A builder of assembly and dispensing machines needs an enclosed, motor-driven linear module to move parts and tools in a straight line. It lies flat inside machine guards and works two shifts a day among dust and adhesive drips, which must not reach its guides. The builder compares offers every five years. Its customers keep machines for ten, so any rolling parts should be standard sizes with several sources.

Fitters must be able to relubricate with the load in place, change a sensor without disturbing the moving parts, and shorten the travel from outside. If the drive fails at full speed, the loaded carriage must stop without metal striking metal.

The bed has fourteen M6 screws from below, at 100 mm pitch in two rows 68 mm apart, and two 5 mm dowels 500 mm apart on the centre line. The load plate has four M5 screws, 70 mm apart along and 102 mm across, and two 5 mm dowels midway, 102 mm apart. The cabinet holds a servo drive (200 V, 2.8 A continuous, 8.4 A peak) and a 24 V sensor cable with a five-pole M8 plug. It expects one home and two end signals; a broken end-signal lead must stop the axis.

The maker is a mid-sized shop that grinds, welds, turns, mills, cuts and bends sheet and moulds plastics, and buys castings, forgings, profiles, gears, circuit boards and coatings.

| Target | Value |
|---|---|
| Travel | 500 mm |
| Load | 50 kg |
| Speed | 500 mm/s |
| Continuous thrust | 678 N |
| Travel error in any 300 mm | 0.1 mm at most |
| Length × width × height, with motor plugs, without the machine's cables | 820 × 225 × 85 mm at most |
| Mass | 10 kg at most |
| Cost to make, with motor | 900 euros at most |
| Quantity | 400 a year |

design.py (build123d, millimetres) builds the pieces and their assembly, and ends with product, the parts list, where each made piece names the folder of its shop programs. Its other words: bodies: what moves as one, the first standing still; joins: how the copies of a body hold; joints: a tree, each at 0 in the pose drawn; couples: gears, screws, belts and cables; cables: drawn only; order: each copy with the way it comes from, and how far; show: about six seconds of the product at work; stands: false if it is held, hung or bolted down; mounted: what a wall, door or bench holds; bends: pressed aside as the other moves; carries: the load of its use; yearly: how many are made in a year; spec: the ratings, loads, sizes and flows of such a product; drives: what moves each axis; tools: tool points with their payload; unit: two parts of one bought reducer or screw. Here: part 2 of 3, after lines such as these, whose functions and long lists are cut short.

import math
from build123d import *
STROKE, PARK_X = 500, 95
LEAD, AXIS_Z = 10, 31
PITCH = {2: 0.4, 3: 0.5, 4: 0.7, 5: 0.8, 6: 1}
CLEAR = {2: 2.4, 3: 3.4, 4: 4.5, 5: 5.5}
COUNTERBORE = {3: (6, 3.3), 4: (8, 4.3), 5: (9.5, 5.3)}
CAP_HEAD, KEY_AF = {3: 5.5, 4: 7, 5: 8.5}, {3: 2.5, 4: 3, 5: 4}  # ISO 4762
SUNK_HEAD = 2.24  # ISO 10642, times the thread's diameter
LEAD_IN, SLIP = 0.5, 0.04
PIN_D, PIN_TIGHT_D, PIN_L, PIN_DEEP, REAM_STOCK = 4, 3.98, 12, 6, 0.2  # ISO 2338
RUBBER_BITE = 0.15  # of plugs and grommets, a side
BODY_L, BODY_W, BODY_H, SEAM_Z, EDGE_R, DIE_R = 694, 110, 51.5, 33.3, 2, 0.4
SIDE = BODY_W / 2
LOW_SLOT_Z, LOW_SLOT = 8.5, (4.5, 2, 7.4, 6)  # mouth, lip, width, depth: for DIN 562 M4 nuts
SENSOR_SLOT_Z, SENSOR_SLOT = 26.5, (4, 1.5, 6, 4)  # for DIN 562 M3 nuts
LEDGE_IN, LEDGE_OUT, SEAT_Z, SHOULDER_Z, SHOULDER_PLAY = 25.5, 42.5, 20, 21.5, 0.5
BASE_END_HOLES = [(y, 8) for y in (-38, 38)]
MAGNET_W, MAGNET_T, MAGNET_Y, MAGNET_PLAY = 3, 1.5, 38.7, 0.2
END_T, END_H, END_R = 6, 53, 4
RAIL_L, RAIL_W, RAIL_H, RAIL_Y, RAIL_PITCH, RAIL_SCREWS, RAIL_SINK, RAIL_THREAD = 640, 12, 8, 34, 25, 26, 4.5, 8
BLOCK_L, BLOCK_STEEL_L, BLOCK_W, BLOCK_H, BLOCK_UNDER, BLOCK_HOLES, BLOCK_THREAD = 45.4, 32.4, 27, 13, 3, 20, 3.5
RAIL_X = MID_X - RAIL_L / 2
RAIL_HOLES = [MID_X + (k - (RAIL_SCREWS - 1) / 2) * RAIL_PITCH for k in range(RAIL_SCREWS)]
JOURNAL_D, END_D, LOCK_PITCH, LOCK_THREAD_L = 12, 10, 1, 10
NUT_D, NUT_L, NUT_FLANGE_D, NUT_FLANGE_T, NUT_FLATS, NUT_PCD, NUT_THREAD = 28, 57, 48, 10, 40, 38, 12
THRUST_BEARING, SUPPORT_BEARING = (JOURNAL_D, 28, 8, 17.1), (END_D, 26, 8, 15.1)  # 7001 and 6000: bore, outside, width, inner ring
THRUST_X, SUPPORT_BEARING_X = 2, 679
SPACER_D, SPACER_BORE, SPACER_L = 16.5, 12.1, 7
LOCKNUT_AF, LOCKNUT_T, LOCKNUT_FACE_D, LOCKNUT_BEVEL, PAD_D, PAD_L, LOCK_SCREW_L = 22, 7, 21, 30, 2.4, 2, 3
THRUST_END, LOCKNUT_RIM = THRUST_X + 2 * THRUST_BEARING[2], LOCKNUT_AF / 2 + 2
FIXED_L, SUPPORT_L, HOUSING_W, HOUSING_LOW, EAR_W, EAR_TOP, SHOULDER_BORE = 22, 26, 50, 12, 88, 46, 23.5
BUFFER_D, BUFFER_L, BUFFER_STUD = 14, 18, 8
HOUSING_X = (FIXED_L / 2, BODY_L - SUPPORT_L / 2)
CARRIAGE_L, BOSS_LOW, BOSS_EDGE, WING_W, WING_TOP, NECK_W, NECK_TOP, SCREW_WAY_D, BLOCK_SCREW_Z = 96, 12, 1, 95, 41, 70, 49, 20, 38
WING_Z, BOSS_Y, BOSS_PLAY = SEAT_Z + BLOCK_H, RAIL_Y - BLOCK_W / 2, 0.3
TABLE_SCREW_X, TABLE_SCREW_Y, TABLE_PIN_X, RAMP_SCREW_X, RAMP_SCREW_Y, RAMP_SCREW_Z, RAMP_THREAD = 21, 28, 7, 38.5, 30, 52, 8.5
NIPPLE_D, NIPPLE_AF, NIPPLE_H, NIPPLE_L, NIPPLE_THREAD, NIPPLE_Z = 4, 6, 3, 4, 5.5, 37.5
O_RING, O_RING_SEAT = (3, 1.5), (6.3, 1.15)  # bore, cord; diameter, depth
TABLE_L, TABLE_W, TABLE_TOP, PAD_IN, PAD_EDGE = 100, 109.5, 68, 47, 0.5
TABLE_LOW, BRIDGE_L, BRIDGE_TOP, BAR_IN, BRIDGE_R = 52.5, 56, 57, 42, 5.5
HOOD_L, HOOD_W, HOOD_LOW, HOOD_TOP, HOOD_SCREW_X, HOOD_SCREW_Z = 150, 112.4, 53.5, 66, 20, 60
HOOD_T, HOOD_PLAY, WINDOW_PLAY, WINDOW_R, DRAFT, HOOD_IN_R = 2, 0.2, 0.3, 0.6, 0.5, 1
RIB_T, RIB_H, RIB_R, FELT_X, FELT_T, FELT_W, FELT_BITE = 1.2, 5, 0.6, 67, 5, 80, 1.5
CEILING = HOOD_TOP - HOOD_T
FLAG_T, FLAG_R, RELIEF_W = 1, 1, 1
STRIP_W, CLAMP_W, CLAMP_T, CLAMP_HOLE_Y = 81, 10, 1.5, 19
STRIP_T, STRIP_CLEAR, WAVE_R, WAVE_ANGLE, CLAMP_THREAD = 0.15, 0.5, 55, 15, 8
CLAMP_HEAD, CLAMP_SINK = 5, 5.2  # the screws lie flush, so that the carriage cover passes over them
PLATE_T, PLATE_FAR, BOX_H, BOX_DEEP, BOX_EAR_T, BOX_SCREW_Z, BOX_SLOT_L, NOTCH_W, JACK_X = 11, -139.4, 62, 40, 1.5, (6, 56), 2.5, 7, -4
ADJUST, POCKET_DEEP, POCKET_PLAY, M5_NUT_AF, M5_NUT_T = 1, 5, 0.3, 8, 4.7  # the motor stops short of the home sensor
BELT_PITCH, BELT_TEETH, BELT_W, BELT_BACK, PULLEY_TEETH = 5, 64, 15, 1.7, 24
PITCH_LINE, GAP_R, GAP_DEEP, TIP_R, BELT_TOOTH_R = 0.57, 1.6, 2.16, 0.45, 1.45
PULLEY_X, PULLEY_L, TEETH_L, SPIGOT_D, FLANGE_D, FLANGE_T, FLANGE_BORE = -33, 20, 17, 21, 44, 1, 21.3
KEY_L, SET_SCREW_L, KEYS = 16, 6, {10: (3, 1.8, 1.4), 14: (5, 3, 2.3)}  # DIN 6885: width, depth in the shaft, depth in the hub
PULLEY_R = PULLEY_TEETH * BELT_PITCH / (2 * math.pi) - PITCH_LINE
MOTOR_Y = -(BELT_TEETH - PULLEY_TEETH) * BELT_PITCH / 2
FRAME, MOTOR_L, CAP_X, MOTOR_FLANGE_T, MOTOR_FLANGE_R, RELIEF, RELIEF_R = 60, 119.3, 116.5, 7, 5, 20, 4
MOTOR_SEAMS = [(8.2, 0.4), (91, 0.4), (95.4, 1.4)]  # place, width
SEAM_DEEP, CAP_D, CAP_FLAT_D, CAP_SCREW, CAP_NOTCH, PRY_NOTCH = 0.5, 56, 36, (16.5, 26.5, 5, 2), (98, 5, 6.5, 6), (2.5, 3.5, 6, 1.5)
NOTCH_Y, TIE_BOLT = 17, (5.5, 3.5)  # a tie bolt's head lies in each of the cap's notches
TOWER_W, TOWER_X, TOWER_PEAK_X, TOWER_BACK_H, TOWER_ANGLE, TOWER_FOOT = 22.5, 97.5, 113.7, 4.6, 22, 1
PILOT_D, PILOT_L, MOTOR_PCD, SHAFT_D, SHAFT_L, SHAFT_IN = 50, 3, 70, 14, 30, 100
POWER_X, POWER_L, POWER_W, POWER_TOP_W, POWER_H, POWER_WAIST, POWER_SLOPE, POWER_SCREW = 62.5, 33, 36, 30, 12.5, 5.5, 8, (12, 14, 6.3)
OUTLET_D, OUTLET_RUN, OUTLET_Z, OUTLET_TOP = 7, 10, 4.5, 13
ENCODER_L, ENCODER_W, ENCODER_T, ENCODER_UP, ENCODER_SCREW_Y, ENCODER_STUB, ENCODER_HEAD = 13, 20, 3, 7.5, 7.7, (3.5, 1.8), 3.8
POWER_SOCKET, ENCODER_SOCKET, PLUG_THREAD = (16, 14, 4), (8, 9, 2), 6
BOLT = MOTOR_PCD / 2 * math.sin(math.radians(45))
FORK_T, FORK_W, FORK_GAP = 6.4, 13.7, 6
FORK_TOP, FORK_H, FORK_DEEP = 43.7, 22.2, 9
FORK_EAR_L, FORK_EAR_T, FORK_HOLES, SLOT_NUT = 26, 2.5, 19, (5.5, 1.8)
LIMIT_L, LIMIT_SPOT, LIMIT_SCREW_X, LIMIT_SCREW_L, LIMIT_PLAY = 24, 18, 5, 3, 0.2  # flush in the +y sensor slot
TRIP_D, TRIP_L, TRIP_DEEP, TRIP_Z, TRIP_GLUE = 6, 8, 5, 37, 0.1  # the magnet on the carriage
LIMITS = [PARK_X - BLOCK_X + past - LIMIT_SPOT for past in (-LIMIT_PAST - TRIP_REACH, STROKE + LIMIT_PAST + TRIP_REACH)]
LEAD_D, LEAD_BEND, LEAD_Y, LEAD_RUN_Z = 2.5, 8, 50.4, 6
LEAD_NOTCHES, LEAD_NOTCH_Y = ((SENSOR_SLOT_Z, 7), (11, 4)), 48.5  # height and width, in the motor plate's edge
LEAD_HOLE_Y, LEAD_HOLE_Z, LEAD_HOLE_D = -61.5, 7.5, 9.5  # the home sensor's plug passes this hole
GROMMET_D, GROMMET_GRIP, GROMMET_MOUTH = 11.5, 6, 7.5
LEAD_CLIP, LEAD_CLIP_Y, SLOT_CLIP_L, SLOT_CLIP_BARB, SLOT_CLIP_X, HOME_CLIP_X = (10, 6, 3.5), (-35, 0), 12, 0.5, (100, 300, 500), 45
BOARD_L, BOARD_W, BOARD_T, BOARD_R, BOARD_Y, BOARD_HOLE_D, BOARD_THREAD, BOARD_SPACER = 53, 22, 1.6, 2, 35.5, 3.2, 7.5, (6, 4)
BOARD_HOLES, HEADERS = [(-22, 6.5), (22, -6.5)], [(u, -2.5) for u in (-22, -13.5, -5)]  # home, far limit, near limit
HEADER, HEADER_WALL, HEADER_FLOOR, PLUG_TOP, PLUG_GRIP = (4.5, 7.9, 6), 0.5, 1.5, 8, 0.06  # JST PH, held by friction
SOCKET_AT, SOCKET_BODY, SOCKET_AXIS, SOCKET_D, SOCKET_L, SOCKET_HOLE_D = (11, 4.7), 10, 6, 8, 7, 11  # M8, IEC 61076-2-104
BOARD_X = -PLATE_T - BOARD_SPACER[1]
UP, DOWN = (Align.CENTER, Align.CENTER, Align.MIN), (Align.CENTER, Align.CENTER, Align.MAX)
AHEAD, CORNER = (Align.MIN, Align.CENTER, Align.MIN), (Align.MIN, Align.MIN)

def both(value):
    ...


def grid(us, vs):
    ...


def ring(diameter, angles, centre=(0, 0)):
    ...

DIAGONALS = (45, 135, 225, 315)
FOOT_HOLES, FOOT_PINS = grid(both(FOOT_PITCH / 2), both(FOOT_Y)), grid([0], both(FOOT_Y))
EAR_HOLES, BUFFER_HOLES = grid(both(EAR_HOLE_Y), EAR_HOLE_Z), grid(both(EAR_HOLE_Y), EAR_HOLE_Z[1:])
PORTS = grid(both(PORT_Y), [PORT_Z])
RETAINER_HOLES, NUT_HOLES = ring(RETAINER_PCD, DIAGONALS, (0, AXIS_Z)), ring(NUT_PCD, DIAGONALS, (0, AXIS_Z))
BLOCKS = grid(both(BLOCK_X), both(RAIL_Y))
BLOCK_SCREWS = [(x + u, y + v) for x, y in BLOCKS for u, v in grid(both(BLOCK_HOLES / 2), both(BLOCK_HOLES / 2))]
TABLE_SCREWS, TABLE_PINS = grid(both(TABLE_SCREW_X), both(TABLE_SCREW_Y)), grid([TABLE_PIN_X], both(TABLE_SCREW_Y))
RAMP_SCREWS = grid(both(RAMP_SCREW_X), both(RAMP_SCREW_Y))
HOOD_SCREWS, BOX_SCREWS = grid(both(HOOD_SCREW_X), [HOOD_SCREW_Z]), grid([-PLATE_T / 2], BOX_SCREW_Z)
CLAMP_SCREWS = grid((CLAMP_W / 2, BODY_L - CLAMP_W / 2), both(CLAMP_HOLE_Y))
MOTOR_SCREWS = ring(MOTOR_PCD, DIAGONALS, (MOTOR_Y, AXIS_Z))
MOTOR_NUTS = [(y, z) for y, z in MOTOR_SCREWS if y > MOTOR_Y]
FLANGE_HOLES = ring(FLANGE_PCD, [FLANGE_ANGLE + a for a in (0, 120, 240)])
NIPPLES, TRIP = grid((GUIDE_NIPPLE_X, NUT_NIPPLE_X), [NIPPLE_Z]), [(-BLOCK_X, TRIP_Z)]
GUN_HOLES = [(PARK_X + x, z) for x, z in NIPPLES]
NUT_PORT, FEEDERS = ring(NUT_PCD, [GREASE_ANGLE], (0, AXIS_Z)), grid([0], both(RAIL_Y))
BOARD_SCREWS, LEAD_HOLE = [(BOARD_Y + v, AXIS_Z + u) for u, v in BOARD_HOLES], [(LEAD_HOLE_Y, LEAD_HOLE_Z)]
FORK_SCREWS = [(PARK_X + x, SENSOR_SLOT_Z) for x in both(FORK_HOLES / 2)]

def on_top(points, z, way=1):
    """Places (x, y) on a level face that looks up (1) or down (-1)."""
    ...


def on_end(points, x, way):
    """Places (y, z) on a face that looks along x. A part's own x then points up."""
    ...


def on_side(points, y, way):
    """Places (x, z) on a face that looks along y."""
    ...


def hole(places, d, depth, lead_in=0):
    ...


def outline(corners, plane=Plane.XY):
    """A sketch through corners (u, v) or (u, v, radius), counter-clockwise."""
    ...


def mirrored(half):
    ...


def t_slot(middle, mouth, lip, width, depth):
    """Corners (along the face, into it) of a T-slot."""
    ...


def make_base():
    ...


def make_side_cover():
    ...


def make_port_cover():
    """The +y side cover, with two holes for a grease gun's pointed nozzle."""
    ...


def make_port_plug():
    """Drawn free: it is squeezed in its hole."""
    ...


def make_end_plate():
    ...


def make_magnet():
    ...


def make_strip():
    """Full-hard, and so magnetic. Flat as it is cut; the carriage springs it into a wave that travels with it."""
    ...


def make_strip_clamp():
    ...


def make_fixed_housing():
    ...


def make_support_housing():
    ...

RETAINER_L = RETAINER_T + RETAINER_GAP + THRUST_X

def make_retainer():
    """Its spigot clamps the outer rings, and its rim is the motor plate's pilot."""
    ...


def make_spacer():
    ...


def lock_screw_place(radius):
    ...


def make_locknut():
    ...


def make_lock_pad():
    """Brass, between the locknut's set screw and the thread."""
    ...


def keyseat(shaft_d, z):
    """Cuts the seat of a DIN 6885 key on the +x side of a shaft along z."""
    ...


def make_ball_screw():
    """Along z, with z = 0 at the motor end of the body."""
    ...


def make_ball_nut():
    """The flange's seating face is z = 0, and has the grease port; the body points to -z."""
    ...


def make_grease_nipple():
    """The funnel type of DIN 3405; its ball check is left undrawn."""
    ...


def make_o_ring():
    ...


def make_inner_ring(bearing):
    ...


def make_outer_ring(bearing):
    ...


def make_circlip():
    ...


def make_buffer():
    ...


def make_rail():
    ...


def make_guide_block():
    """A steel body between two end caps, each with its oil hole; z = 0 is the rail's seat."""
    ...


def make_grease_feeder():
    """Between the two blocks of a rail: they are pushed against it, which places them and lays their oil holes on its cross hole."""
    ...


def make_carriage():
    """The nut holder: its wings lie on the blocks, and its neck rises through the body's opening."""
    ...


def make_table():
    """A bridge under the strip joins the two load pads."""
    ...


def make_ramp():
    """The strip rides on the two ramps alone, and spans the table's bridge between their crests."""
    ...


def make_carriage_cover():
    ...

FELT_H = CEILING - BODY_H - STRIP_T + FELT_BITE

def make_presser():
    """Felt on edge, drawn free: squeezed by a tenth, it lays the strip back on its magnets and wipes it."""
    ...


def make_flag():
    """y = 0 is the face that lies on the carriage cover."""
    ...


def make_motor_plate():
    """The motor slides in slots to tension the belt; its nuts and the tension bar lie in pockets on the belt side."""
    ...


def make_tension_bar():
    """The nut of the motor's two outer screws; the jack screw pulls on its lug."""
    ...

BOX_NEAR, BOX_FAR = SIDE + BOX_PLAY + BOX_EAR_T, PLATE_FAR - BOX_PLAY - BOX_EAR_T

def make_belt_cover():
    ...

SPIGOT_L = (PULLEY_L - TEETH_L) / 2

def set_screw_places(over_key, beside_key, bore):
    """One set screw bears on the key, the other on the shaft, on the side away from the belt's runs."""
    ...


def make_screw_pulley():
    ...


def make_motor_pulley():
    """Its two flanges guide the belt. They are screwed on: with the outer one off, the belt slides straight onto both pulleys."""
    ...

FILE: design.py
def make_pulley_flange():
    with BuildPart() as flange:
        Cylinder(FLANGE_D / 2, FLANGE_T, align=UP)
        hole(on_top([(0, 0)], FLANGE_T), FLANGE_BORE, FLANGE_T)
        hole(on_top(FLANGE_HOLES, FLANGE_T), CLEAR[3], FLANGE_T)
    return flange.part


def make_key(shaft_d):
    width = KEYS[shaft_d][0]
    with BuildPart() as key:
        with BuildSketch(Plane.YZ):
            SlotOverall(KEY_L, width, rotation=90)
        extrude(amount=width)
    return key.part


def make_belt():
    """Round the screw's pulley at the origin and the motor's at +y."""
    span, root = -MOTOR_Y, PULLEY_R - GAP_DEEP + GAP_R
    step = 360 // PULLEY_TEETH
    teeth = grid(both(root), [k * BELT_PITCH for k in range(1, round(span / BELT_PITCH))])
    teeth += ring(2 * root, range(180, 361, step)) + ring(2 * root, range(0, 181, step), (0, span))
    with BuildPart() as belt:
        with BuildSketch():
            with Locations((0, span / 2)):
                SlotCenterToCenter(span, 2 * (PULLEY_R + BELT_BACK), rotation=90)
                SlotCenterToCenter(span, 2 * PULLEY_R, rotation=90, mode=Mode.SUBTRACT)
            with Locations(*teeth):
                Circle(BELT_TOOTH_R)
        extrude(amount=BELT_W)
    return belt.part


# ---------------------------------------------------------------- motor and sensors

def pinwheel(u, v):
    return [(u, v), (-v, u), (-u, -v), (v, -u)]


def motor_section(under=0):
    edge, relief = FRAME / 2 - under, RELIEF - under
    corner = [(edge, relief, EDGE_R - under), (relief, relief, RELIEF_R + under), (relief, edge, EDGE_R - under)]
    return [(*pinwheel(u, v)[k], r) for k in range(4) for u, v, r in corner]


POWER_SEAT = Pos(POWER_X, 0, FRAME / 2)
ENCODER_SEAT = Pos(TOWER_X, 0, FRAME / 2 + TOWER_FOOT) * Rot(0, -TOWER_ANGLE, 0) * Pos(ENCODER_UP, 0, 0)
POWER_SCREWS, ENCODER_SCREWS = grid(POWER_SCREW[:1], both(POWER_SCREW[1])), grid([0], both(ENCODER_SCREW_Y))
PLUG_HOLES = [POWER_SEAT * p for p in on_top(POWER_SCREWS, 0)] + [ENCODER_SEAT * p for p in on_top(ENCODER_SCREWS, 0)]


def make_motor():
    """The origin is the middle of the flange's face; the case lies toward +x."""
    top = FRAME / 2
    peak = top + TOWER_FOOT + (TOWER_PEAK_X - TOWER_X) * math.tan(math.radians(TOWER_ANGLE))
    tower = [(TOWER_X, 0), (MOTOR_L, 0), (MOTOR_L, top + TOWER_BACK_H), (TOWER_PEAK_X, peak), (TOWER_X, top + TOWER_FOOT)]
    with BuildPart() as motor:
        with BuildSketch(Plane.YZ):
            RectangleRounded(FRAME, FRAME, MOTOR_FLANGE_R)
        extrude(amount=MOTOR_FLANGE_T)
        extrude(outline(motor_section(SEAM_DEEP), Plane.YZ), CAP_X)
        starts, ends = [MOTOR_FLANGE_T] + [x + width for x, width in MOTOR_SEAMS], [x for x, _ in MOTOR_SEAMS] + [CAP_X]
        for start, end in zip(starts, ends):
            extrude(outline(motor_section(), Plane.YZ.offset(start)), end - start)
        with Locations(*on_end([(0, 0)], CAP_X, 1)):
            Cone(CAP_D / 2, CAP_FLAT_D / 2, MOTOR_L - CAP_X, align=UP)
        extrude(outline(tower, Plane.XZ), TOWER_W / 2, both=True)
        with Locations(*on_end(pinwheel(*CAP_SCREW[:2]), CAP_X, 1)):
            Cylinder(CAP_SCREW[2] / 2, CAP_SCREW[3], align=UP)
        for (x, length, width, deep), turns in ((CAP_NOTCH, range(0, 360, 90)), (PRY_NOTCH, (0, 180))):
            with Locations(*[Rot(a, 0, 0) * Pos(x, -NOTCH_Y, top) for a in turns]):
                Box(length, width, deep, align=DOWN, mode=Mode.SUBTRACT)
        with Locations(*on_end(pinwheel(-NOTCH_Y, top - CAP_NOTCH[3] / 2), MOTOR_SEAMS[-1][0], 1)):
            Cylinder(TIE_BOLT[0] / 2, TIE_BOLT[1], align=UP)
        with Locations(*on_end([(0, 0)], 0, -1)):
            Cylinder((PILOT_D - SLIP) / 2, PILOT_L, align=UP)
        chamfer(motor.edges().group_by(Axis.X)[0], LEAD_IN)
        hole(on_end([(0, 0)], -PILOT_L, -1), SHAFT_D + 0.1, PILOT_L + SHAFT_IN + 0.1)
        hole(on_end(ring(MOTOR_PCD, DIAGONALS), 0, -1), CLEAR[5], MOTOR_FLANGE_T)
        for seat, socket in ((POWER_SEAT * Pos(POWER_SCREW[0], 0, 0), POWER_SOCKET), (ENCODER_SEAT, ENCODER_SOCKET)):
            with Locations(seat):
                Box(*socket, align=UP)
        hole(PLUG_HOLES, 2, PLUG_THREAD)
    return motor.part


MOTOR_KEY_X = -SHAFT_L + 1 + KEY_L / 2


def make_motor_shaft():
    with BuildPart() as shaft:
        with Locations((0, 0, -SHAFT_L)):
            Cylinder(SHAFT_D / 2, SHAFT_L + SHAFT_IN, align=UP)
        chamfer(shaft.edges().group_by(Axis.Z)[0], LEAD_IN)
        keyseat(SHAFT_D, MOTOR_KEY_X)
    return shaft.part


def make_power_plug():
    across = mirrored([(POWER_W / 2, 0), (POWER_W / 2, POWER_WAIST), (POWER_TOP_W / 2, POWER_H)])
    along = [(0, 0), (POWER_L, 0), (POWER_L, POWER_WAIST), (POWER_L - 1, POWER_WAIST), (POWER_L - 1 - POWER_SLOPE, POWER_H), (0, POWER_H)]
    with BuildPart() as plug:
        extrude(outline(across, Plane.YZ), POWER_L)
        extrude(outline(along, Plane.XZ), POWER_W, both=True, mode=Mode.INTERSECT)
        with BuildSketch(Plane.XY.offset(POWER_WAIST - 1)):
            with Locations(*grid(POWER_SCREW[:1], both(POWER_W / 2))):
                SlotCenterToCenter(POWER_W - 2 * POWER_SCREW[1], POWER_SCREW[2], rotation=90)
        extrude(amount=POWER_H, mode=Mode.SUBTRACT)
        hole(on_top(POWER_SCREWS, POWER_WAIST), CLEAR[2], POWER_WAIST)
        with Locations((POWER_SCREW[0], 0, 0)):
            Box(*[size + 0.1 for size in POWER_SOCKET], align=UP, mode=Mode.SUBTRACT)
        with BuildLine():
            FilletPolyline((0, 0, OUTLET_Z), (-OUTLET_RUN, 0, OUTLET_Z), (-OUTLET_RUN, 0, OUTLET_TOP), radius=OUTLET_D / 2 + 0.2)
        with BuildSketch(Plane.YZ):
            with Locations((0, OUTLET_Z)):
                Circle(OUTLET_D / 2)
        sweep()
    return plug.part


def make_encoder_plug():
    elbow = Vector(0, 0, ENCODER_T + ENCODER_STUB[0])
    tip = elbow + Vector(0, 0, ENCODER_STUB[1]).rotate(Axis.Y, TOWER_ANGLE)
    with BuildPart() as plug:
        Box(ENCODER_L, ENCODER_W, ENCODER_T, align=UP)
        with BuildLine():
            FilletPolyline((0, 0, ENCODER_T), elbow, tip, radius=OUTLET_D)
        with BuildSketch(Plane.XY.offset(ENCODER_T)):
            Circle(OUTLET_D / 2)
        sweep()
        hole(on_top(ENCODER_SCREWS, ENCODER_T), CLEAR[2], ENCODER_T, (ENCODER_HEAD - CLEAR[2]) / 2)
        Box(*[size + 0.1 for size in ENCODER_SOCKET], align=UP, mode=Mode.SUBTRACT)
    return plug.part


def make_home_sensor():
    """A slotted photo sensor; y = 0 lies on the body's side, and z = 0 is the line of its screws."""
    top = FORK_TOP - SENSOR_SLOT_Z
    with BuildPart() as sensor:
        with Locations((0, -FORK_W / 2, top)):
            Box(FORK_T, FORK_W, FORK_H, align=DOWN)
            Box(FORK_T, FORK_GAP, FORK_DEEP, align=DOWN, mode=Mode.SUBTRACT)
        with BuildSketch(Plane.XZ):
            RectangleRounded(FORK_EAR_L, FORK_T, 1)
            with Locations(*grid(both(FORK_HOLES / 2), [0])):
                Circle(CLEAR[3] / 2, mode=Mode.SUBTRACT)
        extrude(amount=FORK_EAR_T)
    return sensor.part


def make_limit_switch():
    """It slides in the sensor slot, and its set screw lifts it against the lips. z = 0 is the body's side; the lead leaves at x = 0."""
    mouth, lip, width, depth = SENSOR_SLOT
    section = [(y, -into) for y, into in t_slot(0, mouth - 2 * LIMIT_PLAY, lip, width - 2 * LIMIT_PLAY, depth - LIMIT_PLAY)]
    with BuildPart() as switch:
        extrude(outline(section, Plane.YZ), LIMIT_L)
        chamfer(switch.edges().filter_by(Axis.X).filter_by(lambda e: abs(e.center().Y) > mouth / 2), DIE_R)
        hole(on_top([(LIMIT_SCREW_X, 0)], 0), 2, depth)
    return switch.part


def make_trip_magnet():
    with BuildPart() as magnet:
        Cylinder(TRIP_D / 2, TRIP_L, align=UP)
        chamfer(magnet.edges().filter_by(GeomType.CIRCLE), 0.2)
    return magnet.part


def make_junction_board():
    """It shares the 24 V among the three sensors, and leads their outputs to the socket."""
    with BuildPart() as board:
        with BuildSketch():
            RectangleRounded(BOARD_L, BOARD_W, BOARD_R)
        extrude(amount=BOARD_T)
        hole(on_top(BOARD_HOLES, BOARD_T), BOARD_HOLE_D, BOARD_T)
    return board.part


def make_board_spacer():
    with BuildPart() as spacer:
        Cylinder(BOARD_SPACER[0] / 2, BOARD_SPACER[1], align=UP)
        hole(on_top([(0, 0)], BOARD_SPACER[1]), BOARD_HOLE_D, BOARD_SPACER[1])
    return spacer.part


PLUG_SECTION, PLUG_KEY = [size - 2 * HEADER_WALL for size in HEADER[:2]], (HEADER_WALL, 3)


def plug_shape(grip=0):
    """A sensor plug's body with its key, from the header's floor up."""
    with BuildSketch(Plane.XY.offset(HEADER_FLOOR)) as section:
        Rectangle(PLUG_SECTION[0], PLUG_SECTION[1] + grip)
        with Locations(((PLUG_SECTION[0] + HEADER_WALL) / 2, 0)):
            Rectangle(*PLUG_KEY)
    return section.sketch


def make_sensor_header():
    with BuildPart() as header:
        Box(*HEADER, align=UP)
        extrude(plug_shape(), HEADER[2], mode=Mode.SUBTRACT)
    return header.part


def make_sensor_plug():
    with BuildPart() as plug:
        extrude(plug_shape(PLUG_GRIP), PLUG_TOP - HEADER_FLOOR)
        with Locations((0, 0, PLUG_TOP)):
            Box(*HEADER[:2], 1, align=DOWN)
    return plug.part


def make_sensor_socket():
    """A keyed M8 inlet with five pins, looking along +y. It ends inside the belt cover, which slides over it."""
    mouth = on_side([(0, SOCKET_AXIS)], SOCKET_BODY / 2 + SOCKET_L, 1)
    with BuildPart() as socket:
        Box(SOCKET_BODY, SOCKET_BODY, SOCKET_AXIS + SOCKET_BODY / 2, align=UP)
        with Locations(*mouth):
            Cylinder(SOCKET_D / 2, SOCKET_L, align=DOWN)
        hole(mouth, 5.8, SOCKET_L, 0.4)
        with BuildSketch(Plane(mouth[0]).offset(-SOCKET_L)):
            with PolarLocations(1.7, 5, 36):
                Circle(0.5)
            with Locations((2.8, 0)):
                Rectangle(0.8, 1)
        extrude(amount=SOCKET_L - 1.5)
    return socket.part


def make_grommet():
    """Slit on one side, to go round the lead behind its plug. Drawn free: squeezed in its hole, it grips; the lead turns in its flared mouth."""
    outside = LEAD_HOLE_D / 2 + RUBBER_BITE
    section = [(LEAD_D / 2, 1), (LEAD_D / 2, -GROMMET_GRIP), (GROMMET_MOUTH / 2, -PLATE_T), (outside - LEAD_IN, -PLATE_T),
               (outside, LEAD_IN - PLATE_T), (outside, 0), (GROMMET_D / 2, 0), (GROMMET_D / 2, 1)]
    with BuildPart() as grommet:
        revolve(outline(section, Plane.XZ), Axis.Z)
        with Locations((0, 0, -PLATE_T)):
            Box(GROMMET_D, 0.2, PLATE_T + 1, align=AHEAD, mode=Mode.SUBTRACT)
    return grommet.part


CLIP_AXIS = LEAD_CLIP[2] / 2


def make_lead_clip():
    with BuildPart() as clip:
        Box(*LEAD_CLIP, align=UP)
        with BuildSketch(Plane.YZ):
            with Locations((0, CLIP_AXIS)):
                Circle(LEAD_D / 2 + 0.1)
                Rectangle(LEAD_D - 0.7, LEAD_CLIP[2], align=(Align.CENTER, Align.MIN))
        extrude(amount=LEAD_CLIP[0], both=True, mode=Mode.SUBTRACT)
    return clip.part


def make_slot_clip():
    """Its barbs snap behind the lips of a low slot, and it shuts the lead in."""
    neck, lip = LOW_SLOT[0] / 2 - RUBBER_BITE, LOW_SLOT[1]
    barb = LOW_SLOT[0] / 2 + SLOT_CLIP_BARB
    half = [(neck - SLOT_CLIP_BARB, -lip - 1), (barb, -lip), (neck, -lip), (neck, 0), (barb, 0), (barb, SLOT_CLIP_BARB)]
    with BuildPart() as clip:
        extrude(outline(mirrored(half), Plane.YZ), SLOT_CLIP_L / 2, both=True)
    return clip.part


# ---------------------------------------------------------------- fasteners

def shank(d, length, socket_af, top, socket_deep):
    """Adds a screw's shank to its head and sinks the hexagon socket."""
    with Locations((0, 0, -length)):
        Cone(0.39 * d, d / 2, 0.11 * d, align=UP)
    Cylinder(d / 2, length - 0.11 * d, align=DOWN)
    with BuildSketch(Plane.XY.offset(top)) as socket:
        RegularPolygon(socket_af / 2, 6, major_radius=False)
    extrude(socket.sketch, -socket_deep, mode=Mode.SUBTRACT)


def make_cap_screw(d, length):
    with BuildPart() as screw:
        Cylinder(CAP_HEAD[d] / 2, d, align=UP)
        chamfer(screw.edges().group_by(Axis.Z)[-1], d / 10)
        shank(d, length, KEY_AF[d], d, 0.55 * d)
    return screw.part


def make_button_screw(length):
    with BuildPart() as screw:
        with BuildSketch(Plane.XZ):
            with BuildLine():
                Polyline((1.2, 1.65), (0, 1.65), (0, 0), (2.85, 0), (2.85, 0.3))
                RadiusArc((2.85, 0.3), (1.2, 1.65), -3.3)
            make_face()
        revolve(axis=Axis.Z)
        shank(3, length, 2, 1.65, 1.1)
    return screw.part


def make_sunk_screw(d, length, head):
    with BuildPart() as screw:
        Cone(d / 2, head / 2, (head - d) / 2, align=DOWN)
        shank(d, length, (d + 1) / 2, 0, 0.4 * d)
    return screw.part


def make_hex_screw():
    """M3 x 6, for the home sensor: a spanner reaches it from above, between body and motor."""
    with BuildPart() as screw:
        with BuildSketch():
            RegularPolygon(5.5 / 2, 6, major_radius=False)
        extrude(amount=2)
        Cylinder(1.5, 6, align=DOWN)
        chamfer(screw.edges().group_by(Axis.Z)[0], 0.35)
    return screw.part


def make_set_screw(d, length):
    with BuildPart() as screw:
        shank(d, length, d / 2, 0, 0.45 * length)
    return screw.part


def make_plug_screw():
    with BuildPart() as screw:
        Cylinder(2, 1.6, align=UP)
        fillet(screw.edges().group_by(Axis.Z)[-1], 0.8)
        Cylinder(1, 8, align=DOWN)
        with Locations((0, 0, 1.6), Pos(0, 0, 1.6) * Rot(0, 0, 90)):
            Box(2, 0.5, 0.9, align=DOWN, mode=Mode.SUBTRACT)
    return screw.part


def make_encoder_screw():
    with BuildPart() as screw:
        Cone(1, ENCODER_HEAD / 2, ENCODER_HEAD / 2 - 1, align=DOWN)
        Cylinder(1, 8, align=DOWN)
        Box(0.5, ENCODER_HEAD, 0.5, align=DOWN, mode=Mode.SUBTRACT)
    return screw.part


def make_nut(d, across, thick, sides):
    with BuildPart() as nut:
        with BuildSketch():
            RegularPolygon(across / 2, sides, major_radius=False, rotation=180 / sides)
            Circle(d / 2, mode=Mode.SUBTRACT)
        extrude(amount=thick)
    return nut.part


def make_pin():
    with BuildPart() as pin:
        Cylinder(PIN_D / 2, PIN_L, align=UP)
        chamfer(pin.edges().filter_by(GeomType.CIRCLE), 0.4)
    return pin.part


if __name__ == "__main__":
    def on_screw(x):
        return on_end([(0, AXIS_Z)], x, 1)[0]

    def on_rotor(x):
        return on_end([(MOTOR_Y, AXIS_Z)], x, 1)[0]

    def pulley_set_screws(place, bore):
        width, deep, _ = KEYS[bore]
        return [place * p for p in set_screw_places(bore / 2 - deep + width + SET_SCREW_L, bore / 2 + SET_SCREW_L, bore)]

    park, motor_at, turned = Pos(PARK_X, 0, 0), Pos(0, MOTOR_Y, AXIS_Z), Rot(0, 0, 180)
    far_end = Pos(BODY_L, 0, 0) * turned
    nut_at, locknut_at = on_screw(PARK_X + CARRIAGE_L / 2), on_screw(THRUST_X - SPACER_L - LOCKNUT_T)
    pulleys_at = (on_screw(PULLEY_X), on_rotor(PULLEY_X))
    thrust_at = [on_screw(THRUST_X + k * THRUST_BEARING[2]) for k in range(2)]
    retainer_x, board_at = THRUST_X - RETAINER_L, on_end([(BOARD_Y, AXIS_Z)], BOARD_X, -1)[0]
    limits_at = on_side(grid(LIMITS, [SENSOR_SLOT_Z]), SIDE, 1)
    flange_screws = on_top(FLANGE_HOLES, SPIGOT_L - FLANGE_T, -1) + on_top(FLANGE_HOLES, PULLEY_L - SPIGOT_L + FLANGE_T)
    slot_clips = on_side(grid(SLOT_CLIP_X, [LOW_SLOT_Z]), SIDE, 1) + on_side([(HOME_CLIP_X, LOW_SLOT_Z)], -SIDE, -1)
    skirt_y = HOOD_W / 2 - (HOOD_SCREW_Z - CAP_HEAD[3] / 2 - HOOD_LOW) * math.tan(math.radians(DRAFT))
    feet = [(middle + x, y) for middle in HOUSING_X for x, y in FOOT_HOLES]
    foot_pins = [(middle + x, y) for middle in HOUSING_X for x, y in FOOT_PINS]

    magnet, rail, block, clamp = make_magnet(), make_rail(), make_guide_block(), make_strip_clamp()
    spacer, buffer, ramp, presser, flange = make_spacer(), make_buffer(), make_ramp(), make_presser(), make_pulley_flange()
    thrust_inner, thrust_outer = make_inner_ring(THRUST_BEARING), make_outer_ring(THRUST_BEARING)
    limit, lead_clip, pin, plug_screw, set_m4 = make_limit_switch(), make_lead_clip(), make_pin(), make_plug_screw(), make_set_screw(4, SET_SCREW_L)
    nipple, feeder, port_plug, set_m2 = make_grease_nipple(), make_grease_feeder(), make_port_plug(), make_set_screw(2, LIMIT_SCREW_L)
    header, sensor_plug, board_spacer, slot_clip = make_sensor_header(), make_sensor_plug(), make_board_spacer(), make_slot_clip()
    cap = {size: make_cap_screw(*size) for size in ((3, 8), (3, 10), (4, 16), (5, 12), (5, 16), (5, 20), (5, 35))}
    button = {length: make_button_screw(length) for length in (6, 10, 12)}
    sunk_m3, sunk_m4, clamp_screw = make_sunk_screw(3, 10, 3 * SUNK_HEAD), make_sunk_screw(4, 16, 4 * SUNK_HEAD), make_sunk_screw(3, 8, CLAMP_HEAD)
    motor_nut, slot_nut, hex_screw, encoder_screw = make_nut(5, M5_NUT_AF, M5_NUT_T, 6), make_nut(3, *SLOT_NUT, 4), make_hex_screw(), make_encoder_screw()

    assembly = Compound(children=[
        Location() * make_base(),  # Base-1
        far_end * make_side_cover(),  # Side cover-1
        Location() * make_port_cover(),  # Port cover-1
        *[place * port_plug for place in on_side(GUN_HOLES, SIDE, 1)],  # Port plug
        *[Pos(0, y, BODY_H - MAGNET_T) * magnet for y in both(MAGNET_Y)],  # Magnetic strip
        Pos(BODY_L, 0, 0) * make_end_plate(),  # End plate-1
        *[place * sunk_m4 for place in on_end(PORTS + BASE_END_HOLES, BODY_L + END_T, 1)],  # End plate screw
        Pos(0, 0, BODY_H) * make_strip(),  # Sealing strip-1
        *[place * Pos(CLAMP_W / 2, 0, BODY_H + STRIP_T) * clamp for place in (Location(), far_end)],  # Strip clamp
        *[place * clamp_screw for place in on_top(CLAMP_SCREWS, BODY_H + STRIP_T + CLAMP_T - (CLAMP_SINK - CLAMP_HEAD) / 2)],  # Clamp screw
        *[Pos(RAIL_X, y, SEAT_Z) * rail for y in both(RAIL_Y)],  # Rail
        *[place * cap[3, 10] for place in on_top(grid(RAIL_HOLES, both(RAIL_Y)), SEAT_Z + RAIL_H - RAIL_SINK)],  # Rail screw
        *[park * Pos(x, y, SEAT_Z) * block for x, y in BLOCKS],  # Guide block
        Pos(HOUSING_X[0], 0, 0) * make_fixed_housing(),  # Fixed housing-1
        Pos(HOUSING_X[1], 0, 0) * make_support_housing(),  # Support housing-1
        *[place * pin for place in on_top(foot_pins, SEAT_Z - PIN_DEEP)],  # Housing pin
        *[place * cap[5, 35] for place in on_top(feet, EAR_TOP)],  # Housing screw
        *[place * buffer for place in on_end(BUFFER_HOLES, FIXED_L, 1) + on_end(BUFFER_HOLES, BODY_L - SUPPORT_L, -1)],  # Buffer
        on_screw(0) * make_ball_screw(),  # Ball screw-1

        nut_at * make_ball_nut(),  # Ball nut-1
        *[park * place * cap[5, 20] for place in on_end(NUT_HOLES, CARRIAGE_L / 2 + NUT_FLANGE_T, 1)],  # Nut screw
        *[place * thrust_inner for place in thrust_at],  # Thrust bearing inner ring
        *[place * thrust_outer for place in thrust_at],  # Thrust bearing outer ring
        on_screw(retainer_x) * make_retainer(),  # Bearing retainer-1
        *[place * sunk_m3 for place in on_end(RETAINER_HOLES, retainer_x, -1)],  # Retainer screw
        *[on_screw(x) * spacer for x in (THRUST_END, THRUST_X - SPACER_L)],  # Spacer
        locknut_at * make_locknut(),  # Locknut-1
        locknut_at * lock_screw_place(JOURNAL_D / 2) * make_lock_pad(),  # Lock pad-1
        locknut_at * lock_screw_place(JOURNAL_D / 2 + PAD_L + LOCK_SCREW_L) * make_set_screw(3, LOCK_SCREW_L),  # Locknut set screw-1
        on_screw(SUPPORT_BEARING_X) * make_inner_ring(SUPPORT_BEARING),  # Support bearing inner ring-1
        on_screw(SUPPORT_BEARING_X) * make_outer_ring(SUPPORT_BEARING),  # Support bearing outer ring-1
        on_screw(SUPPORT_BEARING_X + SUPPORT_BEARING[2]) * make_circlip(),  # Circlip-1
        park * make_carriage(),  # Carriage-1
        *[park * place * nipple for place in on_side(NIPPLES, WING_W / 2, 1)],  # Grease nipple
        *[park * place * feeder for place in on_top(FEEDERS, WING_Z)],  # Grease feeder
        park * on_end(NUT_PORT, (CARRIAGE_L - O_RING_SEAT[1]) / 2, 1)[0] * make_o_ring(),  # Nut seal-1
        park * on_side(TRIP, WING_W / 2 - TRIP_DEEP, 1)[0] * make_trip_magnet(),  # Trip magnet-1
        *[park * place * cap[3, 8] for place in on_top(BLOCK_SCREWS, BLOCK_SCREW_Z)],  # Block screw
        *[park * place * pin for place in on_top(TABLE_PINS, NECK_TOP - PIN_DEEP)],  # Table pin
        park * make_table(),  # Table-1
        *[park * place * cap[5, 12] for place in on_top(TABLE_SCREWS, BRIDGE_TOP - COUNTERBORE[5][1])],  # Table screw
        *[park * way * Pos(BRIDGE_L / 2, 0, NECK_TOP) * ramp for way in (Location(), turned)],  # Strip ramp
        *[park * place * cap[3, 10] for place in on_top(RAMP_SCREWS, RAMP_SCREW_Z)],  # Ramp screw
        Pos(PARK_X, 0, HOOD_LOW) * make_carriage_cover(),  # Carriage cover-1
        *[park * way * on_end([(0, CEILING - FELT_H)], FELT_X + FELT_T / 2, -1)[0] * presser for way in (Location(), turned)],  # Strip presser
        Pos(PARK_X, -HOOD_W / 2, 0) * make_flag(),  # Sensor flag-1
        *[park * place * button[10] for place in on_side(HOOD_SCREWS, -HOOD_W / 2 - FLAG_T, -1) + on_side(HOOD_SCREWS, skirt_y, 1)],  # Cover screw
        Location() * make_motor_plate(),  # Motor plate-1
        *[place * cap[5, 16] for place in on_end(EAR_HOLES, COUNTERBORE[5][1] - PLATE_T, -1)],  # Plate screw
        *[place * cap[4, 16] for place in on_end(PORTS, COUNTERBORE[4][1] - PLATE_T, -1)],  # Side cover screw
        motor_at * make_motor(),  # Servo motor-1
        on_rotor(0) * make_motor_shaft(),  # Motor shaft-1
        motor_at * POWER_SEAT * make_power_plug(),  # Power plug-1
        motor_at * ENCODER_SEAT * make_encoder_plug(),  # Encoder plug-1
        *[motor_at * place * Pos(0, 0, POWER_WAIST - 1) * plug_screw for place in PLUG_HOLES[:2]],  # Plug screw
        *[motor_at * place * Pos(0, 0, ENCODER_T) * encoder_screw for place in PLUG_HOLES[2:]],  # Encoder plug screw
        *[place * cap[5, 20] for place in on_end(MOTOR_SCREWS, MOTOR_FLANGE_T, 1)],  # Motor screw
        *[place * motor_nut for place in on_end(MOTOR_NUTS, POCKET_DEEP - PLATE_T, -1)],  # Motor nut
        Pos(-PLATE_T, MOTOR_Y - BOLT, AXIS_Z) * make_tension_bar(),  # Tension bar-1
        on_side([(JACK_X, AXIS_Z)], PLATE_FAR, -1)[0] * button[12],  # Jack screw-1
        pulleys_at[0] * make_screw_pulley(),  # Screw pulley-1
        pulleys_at[1] * make_motor_pulley(),  # Motor pulley-1
        *[pulleys_at[1] * Pos(0, 0, z) * flange for z in (SPIGOT_L - FLANGE_T, PULLEY_L - SPIGOT_L)],  # Pulley flange
        *[pulleys_at[1] * place * button[6] for place in flange_screws],  # Flange screw
        on_screw(PULLEY_X + PULLEY_L / 2) * Pos(END_D / 2 - KEYS[END_D][1], 0, 0) * make_key(END_D),  # Screw key-1
        on_rotor(MOTOR_KEY_X) * Pos(SHAFT_D / 2 - KEYS[SHAFT_D][1], 0, 0) * make_key(SHAFT_D),  # Motor key-1
        *[place * set_m4 for place in pulley_set_screws(pulleys_at[0], END_D) + pulley_set_screws(pulleys_at[1], SHAFT_D)],  # Pulley set screw
        on_screw(PULLEY_X + (PULLEY_L - BELT_W) / 2) * make_belt(),  # Timing belt-1
        Location() * make_belt_cover(),  # Belt cover-1
        *[place * button[6] for place in on_side(BOX_SCREWS, BOX_FAR, -1) + on_side(BOX_SCREWS, BOX_NEAR, 1)],  # Belt cover screw
        Pos(PARK_X, -SIDE, SENSOR_SLOT_Z) * make_home_sensor(),  # Home sensor-1
        *[place * slot_nut for place in on_side(FORK_SCREWS, SENSOR_SLOT[1] - SIDE, 1)],  # Slot nut
        *[place * hex_screw for place in on_side(FORK_SCREWS, -SIDE - FORK_EAR_T, -1)],  # Home sensor screw
        *[place * limit for place in limits_at],  # Limit switch
        *[place * Pos(LIMIT_SCREW_X, 0, LIMIT_SCREW_L - SENSOR_SLOT[3]) * set_m2 for place in limits_at],  # Sensor screw
        board_at * make_junction_board(),  # Junction board-1
        *[board_at * place * board_spacer for place in on_top(BOARD_HOLES, -BOARD_SPACER[1])],  # Board spacer
        *[board_at * place * button[12] for place in on_top(BOARD_HOLES, BOARD_T)],  # Board screw
        *[board_at * place * header for place in on_top(HEADERS, BOARD_T)],  # Sensor header
        *[board_at * place * sensor_plug for place in on_top(HEADERS, BOARD_T)],  # Sensor plug
        board_at * Pos(*SOCKET_AT, BOARD_T) * make_sensor_socket(),  # Sensor socket-1
        on_end(LEAD_HOLE, 0, 1)[0] * make_grommet(),  # Grommet-1
        *[place * Rot(0, 0, 90) * lead_clip for place in on_end(grid(LEAD_CLIP_Y, [LEAD_RUN_Z]), -PLATE_T, -1)],  # Lead clip
        *[place * slot_clip for place in slot_clips],  # Slot clip
    ])


def copies(name, *numbers):
    """copies("Pin", 4) is Pin-1 to Pin-4, and copies("Pin", 3, 4) the last two of them."""
    first, last = numbers if len(numbers) == 2 else (1, *numbers)
    return [f"{name}-{k}" for k in range(first, last + 1)]


def put(names, way, travel):
    return {"put": [names] if isinstance(names, str) else names, "from": way, "travel": travel}


def made(folder, material, finish, **more):
    return {"folder": folder, "material": material, "finish": finish, **more}


def bought(name, material, finish, grams, **more):
    return {"bought": name, "material": material, "finish": finish, "grams": grams, **more}


def thread(place, d, length, male=False, pitch=None):
    """A thread that runs from a place down its own z."""
    return {"male": male, "d": d, "pitch": pitch or PITCH[d], "from": list(place.position), "to": list((place * Pos(0, 0, -length)).position)}


def lead(header, *points):
    """Through points (place, way) into the belt box, and over an arch into its plug."""
    top = BOARD_X - BOARD_T - PLUG_TOP
    start, end = Vector(top, *points[-1][0][1:]), Vector(top, BOARD_Y + header[1], AXIS_Z + header[0])
    crown = (start + end) / 2 - Vector((end - start).length / 2, 0, 0)
    points += ((start, BACK), (crown, (end - start).normalized()), (end, FRONT))
    return {"d": LEAD_D, "finish": "black rubber", "through": [["frame", list(at), list(way)] for at, way in points]}


def home_lead():
    """Down from the fork, along the low slot, through the grommet, and along the motor plate below the belt."""
    fork_y, along_x, sweep = -SIDE - FORK_W / 2, -PLATE_T - CLIP_AXIS, 3 * LEAD_BEND
    turn_y = BOARD_Y + HEADERS[0][1] - 2 * LEAD_BEND
    return lead(HEADERS[0], ((PARK_X, fork_y, FORK_TOP - FORK_H), BELOW), ((PARK_X, fork_y, LOW_SLOT_Z + LEAD_BEND), BELOW),
                ((PARK_X - LEAD_BEND, fork_y, LOW_SLOT_Z), BACK),
                *[((x, -LEAD_Y, LOW_SLOT_Z), BACK) for x in (PARK_X - LEAD_BEND - sweep, sweep + 1)],
                *[((x, LEAD_HOLE_Y, LEAD_HOLE_Z), BACK) for x in (1, -GROMMET_GRIP)],
                ((-GROMMET_GRIP - LEAD_BEND, LEAD_HOLE_Y + LEAD_BEND, LEAD_HOLE_Z), LEFT),
                *[((along_x, y, LEAD_RUN_Z), LEFT) for y in (LEAD_CLIP_Y[0] - LEAD_CLIP[0] / 2, turn_y - LEAD_BEND)],
                ((along_x - LEAD_BEND, turn_y, LEAD_RUN_Z), BACK))


def far_lead():
    """Out of the sensor slot and down into the low one, which also takes the spare length when the switch is set nearer."""
    x, outside, sweep, z = LIMITS[1], SIDE + LEAD_D / 2 + 0.2, 2 * LEAD_BEND, LEAD_NOTCHES[1][0] - 0.3
    drop = (SENSOR_SLOT_Z - LOW_SLOT_Z) / 2
    return lead(HEADERS[1], ((x, LIMIT_LEAD_Y, SENSOR_SLOT_Z), BACK), ((x - sweep, outside, SENSOR_SLOT_Z), BACK),
                ((x - sweep - drop, outside, SENSOR_SLOT_Z - drop), BELOW), ((x - sweep - 2 * drop, outside, LOW_SLOT_Z), BACK),
                *[((at, LEAD_Y, LOW_SLOT_Z), BACK) for at in (x - 2 * sweep - 2 * drop, SLOT_CLIP_X[1], SLOT_CLIP_X[0], 2 * sweep)],
                ((0, LEAD_Y, z), BACK), ((-PLATE_T, LEAD_Y, z), BACK))


def near_lead():
    return lead(HEADERS[2], *[((x, LIMIT_LEAD_Y, SENSOR_SLOT_Z), BACK) for x in (LIMITS[0], 0)], ((-PLATE_T, LEAD_Y, SENSOR_SLOT_Z), BACK))


FRONT, BACK, LEFT, RIGHT, ABOVE, BELOW = [1, 0, 0], [-1, 0, 0], [0, 1, 0], [0, -1, 0], [0, 0, 1], [0, 0, -1]
WHITE, GREY, BRIGHT = "#fbfbf4 anodised aluminium", "#c9cde6 paint", "#f6f6f2 stainless steel"
ALUMINIUM, PROFILE = "aluminium 6061-T6", "aluminium 6063-T6"
SERVO = "AC servo motor 400 W 200 V 2.8 A, 60 mm frame, 1.27 N m, 3000 rpm, with 17 bit encoder"
BALL_SCREW = "ball screw 16 x 10 C7, 725 long, with machined ends and a flanged nut greased through its seating face"
THRUST = "angular contact ball bearing 7001 2RS, 12 x 28 x 8, matched back to back"
LIMIT_LEAD_Y = SIDE - SENSOR_SLOT[3] + LEAD_D / 2 + LIMIT_PLAY
SLOPE_UP = list(ENCODER_SEAT.z_axis.direction)

product = {
    "name": "Enclosed ball screw linear module, 500 mm stroke",
    "yearly": 400,
    "pieces": {
        "Base": made("base", PROFILE, WHITE),
        "Side cover": made("side_cover", PROFILE, WHITE),
        "Port cover": made("port_cover", PROFILE, WHITE),
        "End plate": made("end_plate", ALUMINIUM, WHITE),
        "Sealing strip": made("sealing_strip", "stainless spring steel 301", BRIGHT, flexible=True),
        "Strip clamp": made("strip_clamp", "stainless steel 304", BRIGHT),
        "Fixed housing": made("fixed_housing", ALUMINIUM, "aluminium"),
        "Support housing": made("support_housing", ALUMINIUM, "aluminium"),
        "Bearing retainer": made("bearing_retainer", "steel C45", "blackened steel"),
        "Spacer": made("spacer", "steel C45", "blackened steel"),
        "Locknut": made("locknut", "steel C45", "blackened steel", threads=[thread(Pos(0, 0, LOCKNUT_T), JOURNAL_D, LOCKNUT_T, pitch=LOCK_PITCH)]),
        "Lock pad": made("lock_pad", "brass C360", "brass"),
        "Carriage": made("carriage", ALUMINIUM, "aluminium"),
        "Table": made("table", ALUMINIUM, WHITE),
        "Strip ramp": made("strip_ramp", "acetal (POM)", "black plastic"),
        "Grease feeder": made("grease_feeder", "acetal (POM)", "black plastic"),
        "Carriage cover": made("carriage_cover", "ABS", "#fbfbf4 plastic"),
        "Strip presser": made("strip_presser", "felt", "felt"),
        "Sensor flag": made("sensor_flag", "stainless steel 304", BRIGHT),
        "Motor plate": made("motor_plate", ALUMINIUM, GREY),
        "Tension bar": made("tension_bar", "steel C45", "blackened steel"),
        "Screw pulley": made("screw_pulley", ALUMINIUM, "aluminium"),
        "Motor pulley": made("motor_pulley", ALUMINIUM, "aluminium"),
        "Pulley flange": made("pulley_flange", "aluminium 5052-H32", "aluminium"),
        "Belt cover": made("belt_cover", ALUMINIUM, GREY),
        "Junction board": made("junction_board", "FR4", "green plastic"),
        "Servo motor": bought(SERVO, "aluminium", GREY, 1080, threads=[thread(place, 2, PLUG_THREAD) for place in PLUG_HOLES]),
        "Motor shaft": bought(SERVO, "steel", "steel", 220),
        "Power plug": bought("servo power plug, 4 poles 250 V 10 A, keyed, with cable outlet", "PBT", "#c9cde6 plastic", 18),
        "Encoder plug": bought("servo encoder plug, 9 poles 5 V, keyed, with cable outlet", "PBT", "#c9cde6 plastic", 4),
        "Encoder plug screw": bought("slotted countersunk screw ISO 2009 M2 x 8", "stainless steel", "stainless steel", 0.2,
                                     threads=[thread(Pos(0, 0, -1), 2, 7, True)]),
        "Ball screw": bought(BALL_SCREW, "hardened steel", "steel", 1000,
                             threads=[thread(Pos(0, 0, PULLEY_X + PULLEY_L + LOCK_THREAD_L), JOURNAL_D, LOCK_THREAD_L, True, LOCK_PITCH)]),
        "Ball nut": bought(BALL_SCREW, "hardened steel", "steel", 230),
        "Grease nipple": bought("funnel type grease nipple M4, 6 across flats", "brass", "brass", 1, threads=[thread(Location(), NIPPLE_D, NIPPLE_L, True)]),
        "Nut seal": {"bought": "ORING 3x1.5", "material": "rubber NBR"},
        "Port plug": bought("rubber blanking plug for a 6 hole", "rubber NBR", "black rubber", 0.2),
        "Clamp screw": bought("small-head countersunk socket screw M3 x 8, head 5", "stainless steel", "stainless steel", 0.4,
                              threads=[thread(Pos(0, 0, -1), 3, 7, True)]),
        "Rail": bought("linear guide rail MGN12, 640 long", "hardened steel", "steel", 415),
        "Guide block": bought("linear guide ball block MGN12H", "hardened steel", "steel", 54,
                              threads=[thread(place, 3, BLOCK_THREAD + 0.5) for place in on_top(grid(both(BLOCK_HOLES / 2), both(BLOCK_HOLES / 2)), BLOCK_H)]),
        "Thrust bearing inner ring": bought(THRUST, "hardened steel", "steel", 7),
        "Thrust bearing outer ring": bought(THRUST, "hardened steel", "steel", 15),
        "Support bearing inner ring": {"bought": "BEARING 6000"},
        "Support bearing outer ring": {"bought": "BEARING 6000"},
        "Circlip": bought("circlip DIN 471 10 x 1", "spring steel", "blackened steel", 0.4, flexible=True),
        "Buffer": bought("polyurethane stop buffer 14 x 18, 90 Shore A, with M5 stud", "polyurethane rubber", "#d9a521 rubber", 5,
                         threads=[thread(Location(), 5, BUFFER_STUD, True)]),
        "Timing belt": bought("timing belt HTD 320-5M-15", "rubber", "black rubber", 18),
        "Screw key": bought("parallel key DIN 6885 A 3 x 3 x 16", "steel", "steel", 1),
        "Motor key": bought("parallel key DIN 6885 A 5 x 5 x 16", "steel", "steel", 3),
        "Magnetic strip": bought("self-adhesive magnet strip 3 x 1.5", "bonded ferrite magnet", "#3a3532 plastic", 11),
        "Home sensor": bought("slotted photo sensor 24 V 35 mA NPN, 6 mm slot, with lead", "PBT", "#a9a892 plastic", 4),
        "Limit switch": bought("Hall effect T-slot proximity sensor 24 V 15 mA NPN normally closed, 3 mT, with lead", "PBT", "#e0b020 plastic", 3,
                               threads=[thread(Pos(LIMIT_SCREW_X, 0, 0), 2, SENSOR_SLOT[3] - LIMIT_PLAY)]),
        "Trip magnet": {"bought": "MAGNET 6x8"},
        "Sensor socket": bought("M8 snap-in board connector, male, right angle, 5 poles 1.5 A, 24 V DC supply inlet and signals", "PA6", "black plastic", 4),
        "Sensor header": bought("board header connector JST B3B-PH-K, 3 poles 2 A", "PA6", "white plastic", 0.2),
        "Sensor plug": bought("keyed crimp plug connector JST PHR-3, 3 poles 2 A", "PA6", "white plastic", 0.2),
        "Board spacer": bought("nylon spacer 6 x 3.2 x 4", "PA6", "white plastic", 0.1),
        "Grommet": bought("split rubber strain relief grommet for a 2.5 lead in a 9.5 hole", "rubber", "black rubber", 0.9),
        "Lead clip": bought("self-adhesive cable clip for 2.5 mm", "PA6", "white plastic", 0.2),
        "Slot clip": bought("rubber cable retainer for a 4.5 slot", "rubber", "black rubber", 0.2),
        "Slot nut": bought("square nut DIN 562 M3", "steel", "zinc steel", 0.3, threads=[thread(Pos(0, 0, SLOT_NUT[1]), 3, SLOT_NUT[1])]),
        **{name: {"bought": size, "finish": "stainless steel"} for name, size in {
            "End plate screw": "ISO10642 M4x16", "Belt cover screw": "ISO7380 M3x6", "Flange screw": "ISO7380 M3x6", "Board screw": "ISO7380 M3x12",
            "Cover screw": "ISO7380 M3x10", "Jack screw": "ISO7380 M3x12", "Motor screw": "ISO4762 M5x20", "Plug screw": "ISO7045 M2x8",
            "Home sensor screw": "ISO4017 M3x6", "Sensor screw": "ISO4026 M2x3"}.items()},
        **{name: {"bought": size} for name, size in {
            "Retainer screw": "ISO10642 M3x10", "Rail screw": "ISO4762 M3x10", "Block screw": "ISO4762 M3x8", "Ramp screw": "ISO4762 M3x10",
            "Side cover screw": "ISO4762 M4x16", "Table screw": "ISO4762 M5x12", "Plate screw": "ISO4762 M5x16", "Nut screw": "ISO4762 M5x20",
            "Housing screw": "ISO4762 M5x35", "Locknut set screw": "ISO4026 M3x3", "Pulley set screw": "ISO4026 M4x6", "Motor nut": "ISO4032 M5",
            "Housing pin": "ISO2338 4x12", "Table pin": "ISO2338 4x12"}.items()},
    },
    "bodies": {
        "frame": ["Base-1"],
        "carriage": ["Carriage-1", "Table-1", "Ball nut-1", "Nut seal-1", "Trip magnet-1", "Carriage cover-1", "Sensor flag-1",
                     *copies("Grease nipple", 2), *copies("Grease feeder", 2),
                     *copies("Guide block", 4), *copies("Block screw", 16), *copies("Nut screw", 4), *copies("Table pin", 2), *copies("Table screw", 4),
                     *copies("Strip ramp", 2), *copies("Ramp screw", 4), *copies("Strip presser", 2), *copies("Cover screw", 4)],
        "screw": ["Ball screw-1", "Locknut-1", "Lock pad-1", "Locknut set screw-1", "Support bearing inner ring-1", "Circlip-1", "Screw pulley-1",
                  "Screw key-1", *copies("Thrust bearing inner ring", 2), *copies("Spacer", 2), *copies("Pulley set screw", 2)],
        "rotor": ["Motor shaft-1", "Motor pulley-1", "Motor key-1", *copies("Pulley flange", 2), *copies("Flange screw", 6), *copies("Pulley set screw", 3, 4)],
    },
    # The set screws of pulleys and locknut, the jack screw and the screws of nut, blocks, table, flanges and retainer go in with medium threadlocker.
    # Those of the ramps and the carriage cover have a dry nylon patch instead, since threadlocker cracks ABS.
    # The table is set on the carriage with anaerobic flange sealant round the grease channel.
    "joins": [
        *[[name, "Base-1", "press"] for name in copies("Housing pin", 4)],
        *[[name, "Carriage-1", "press"] for name in copies("Table pin", 2)],
        *[[name, "Carriage-1", "press"] for name in copies("Grease feeder", 2)],
        *[[name, "Port cover-1", "press"] for name in copies("Port plug", 2)],
        *[[name, "Base-1", "snap"] for name in copies("Slot clip", 4)],
        *[[name, "Junction board-1", "solder"] for name in ("Sensor socket-1", *copies("Sensor header", 3))],
        *[[plug, header, "press"] for plug, header in zip(copies("Sensor plug", 3), copies("Sensor header", 3))],
        ["Circlip-1", "Ball screw-1", "snap"], ["Grommet-1", "Motor plate-1", "press"], ["Trip magnet-1", "Carriage-1", "glue"],
        ["Magnetic strip-1", "Side cover-1", "glue"], ["Magnetic strip-2", "Port cover-1", "glue"],
        *[["Sealing strip-1", name, "magnet"] for name in copies("Magnetic strip", 2)],
        *[[name, "Carriage cover-1", "glue"] for name in copies("Strip presser", 2)],
        *[[name, "Motor plate-1", "glue"] for name in copies("Lead clip", 2)],
    ],
    "joints": [
        {"name": "travel", "type": "slide", "on": "frame", "moves": "carriage", "at": [PARK_X, 0, AXIS_Z], "axis": FRONT, "range": [0, STROKE]},
        {"name": "screw", "type": "hinge", "on": "frame", "moves": "screw", "at": [THRUST_X + THRUST_BEARING[2], 0, AXIS_Z], "axis": FRONT},
        {"name": "rotor", "type": "hinge", "on": "frame", "moves": "rotor", "at": [0, MOTOR_Y, AXIS_Z], "axis": FRONT},
    ],
    "couples": [
        {"follows": "screw", "drive": "travel", "ratio": -360 / LEAD, "between": ["Ball screw-1", "Ball nut-1"], "unit": True},
        {"follows": "rotor", "drive": "screw", "between": ["Motor pulley-1", "Screw pulley-1"], "belt": "Timing belt-1"},
    ],
    # 1.27 N m rated and 3.8 N m peak through the 1:1 belt and the 10 mm lead, at 85%.
    "drives": [{"joint": "travel", "by": ["Servo motor-1", "Motor shaft-1"], "rated": 678, "peak": 2030, "speed": 500, "brake": False}],
    "tools": [{"on": "Table-1", "at": [PARK_X, 0, TABLE_TOP], "payload_kg": 50}],
    # Of the carriage, the strip touches only the ramps and the pressers, and its wave travels with them.
    "bends": [["Sealing strip-1", name] for name in copies("Strip ramp", 2) + copies("Strip presser", 2)],
    # Supply, all from the machine's cabinet, whose emergency stop takes the torque off at the servo drive:
    # 200 V three-phase from that drive, 2.8 A rated and 8.4 A peak, with earth: the motor, at the power plug (10 A).
    # 5 V, 0.15 A from the drive: the encoder, at the encoder plug, which also carries its serial pair.
    # 24 V DC, 0.07 A, fused at 0.5 A in the cabinet: the junction board, at the sensor socket (1 +24 V, 2 near limit, 3 0 V, 4 far limit, 5 home).
    # From the board, each by a three-core lead with its own plug (1 +24 V, 2 output, 3 0 V): the home sensor and the two limits.
    # The limits are normally closed and go to the drive's overtravel inputs, so a broken lead stops the axis. There is no brake and no fan.
    "cables": [home_lead(), far_lead(), near_lead()],
    "order": [
        {"put": ["Base-1"]},
        put("Slot nut-2", BACK, 120), put("Slot nut-1", BACK, 100),
        put("Home sensor-1", RIGHT, 20), put(copies("Home sensor screw", 2), RIGHT, 20),
        put(copies("Rail", 2), ABOVE, 30), put(copies("Rail screw", 2 * RAIL_SCREWS), ABOVE, 30),
        put(copies("Guide block", 3, 4), BACK, 150), put(copies("Guide block", 2), BACK, 110),
        {"group": "fixed bearing", "steps": [
            {"put": ["Fixed housing-1"]},
            put(["Thrust bearing outer ring-2", "Thrust bearing inner ring-2"], BACK, 30),
            put(["Thrust bearing outer ring-1", "Thrust bearing inner ring-1"], BACK, 30),
            put("Bearing retainer-1", BACK, 20), put(copies("Retainer screw", 4), BACK, 20)]},
        {"group": "carriage", "steps": [
            {"put": ["Carriage-1"]}, put(copies("Grease feeder", 2), BELOW, 30), put(["Trip magnet-1", *copies("Grease nipple", 2)], LEFT, 15),
            put("Nut seal-1", FRONT, 10), put(["Ball screw-1", "Ball nut-1"], FRONT, 190), put(copies("Nut screw", 4), FRONT, 30)]},
        # The carriage is lowered between the blocks; each is then pushed against its feeder, which brings its threads under the holes.
        put("@carriage", ABOVE, 50), put(copies("Block screw", 16), ABOVE, 40),
        # The housings slide onto the screw one at a time, on the rail seats, and are pinned from above.
        put("Spacer-1", BACK, 70), put("@fixed bearing", BACK, 90), put(copies("Housing pin", 2), ABOVE, 45), put(copies("Housing screw", 4), ABOVE, 45),
        put("Spacer-2", BACK, 50), put("Locknut-1", BACK, 40), put("Lock pad-1", RIGHT, 45), put("Locknut set screw-1", RIGHT, 45),
        put(["Support bearing outer ring-1", "Support bearing inner ring-1"], FRONT, 20), put("Circlip-1", FRONT, 10),
        put("Support housing-1", FRONT, 60), put(copies("Housing pin", 3, 4), ABOVE, 45),
        # The second rail and the nut are left snug, and are tightened after this step, once the carriage has been run from end to end
        put(copies("Housing screw", 5, 8), ABOVE, 45),
        # The buffers stand over the rails' end screws, so they are screwed in only now, with the carriage at mid-stroke.
        {"put": copies("Buffer", 2), "path": [[BUFFER_STUD, 0, 0], [0, 0, 25]]}, put(copies("Buffer", 3, 4), BACK, 20),
        put(["Side cover-1", "Port cover-1"], ABOVE, 30), put(copies("Magnetic strip", 2), ABOVE, 10),
        put("End plate-1", FRONT, 20), put(copies("End plate screw", 4), FRONT, 25),
        put("Motor plate-1", BACK, 50), put(copies("Plate screw", 4) + copies("Side cover screw", 2), BACK, 50),
        put("Limit switch-2", BACK, 620), put("Limit switch-1", BACK, 100), put(copies("Sensor screw", 2), LEFT, 10),
        {"group": "board", "steps": [{"put": ["Junction board-1"]}, put(["Sensor socket-1", *copies("Sensor header", 3)], BACK, 15)]},
        put(copies("Board spacer", 2) + copies("Lead clip", 2), BACK, 30), put("@board", BACK, 30), put(copies("Board screw", 2), BACK, 30),
        put(copies("Sensor plug", 3), BACK, 15), put("Grommet-1", FRONT, 15), put(copies("Slot clip", 3), LEFT, 10), put("Slot clip-4", RIGHT, 10),
        put(["Servo motor-1", "Motor shaft-1"], FRONT, 40),
        put(["Tension bar-1", *copies("Motor nut", 2)], BACK, 40), put(copies("Motor screw", 4), FRONT, 140), put("Jack screw-1", RIGHT, 20),
        put(["Screw key-1", "Motor key-1"], ABOVE, 40),
        {"group": "motor pulley", "steps": [{"put": ["Motor pulley-1"]}, put("Pulley flange-2", FRONT, 10), put(copies("Flange screw", 4, 6), FRONT, 15)]},
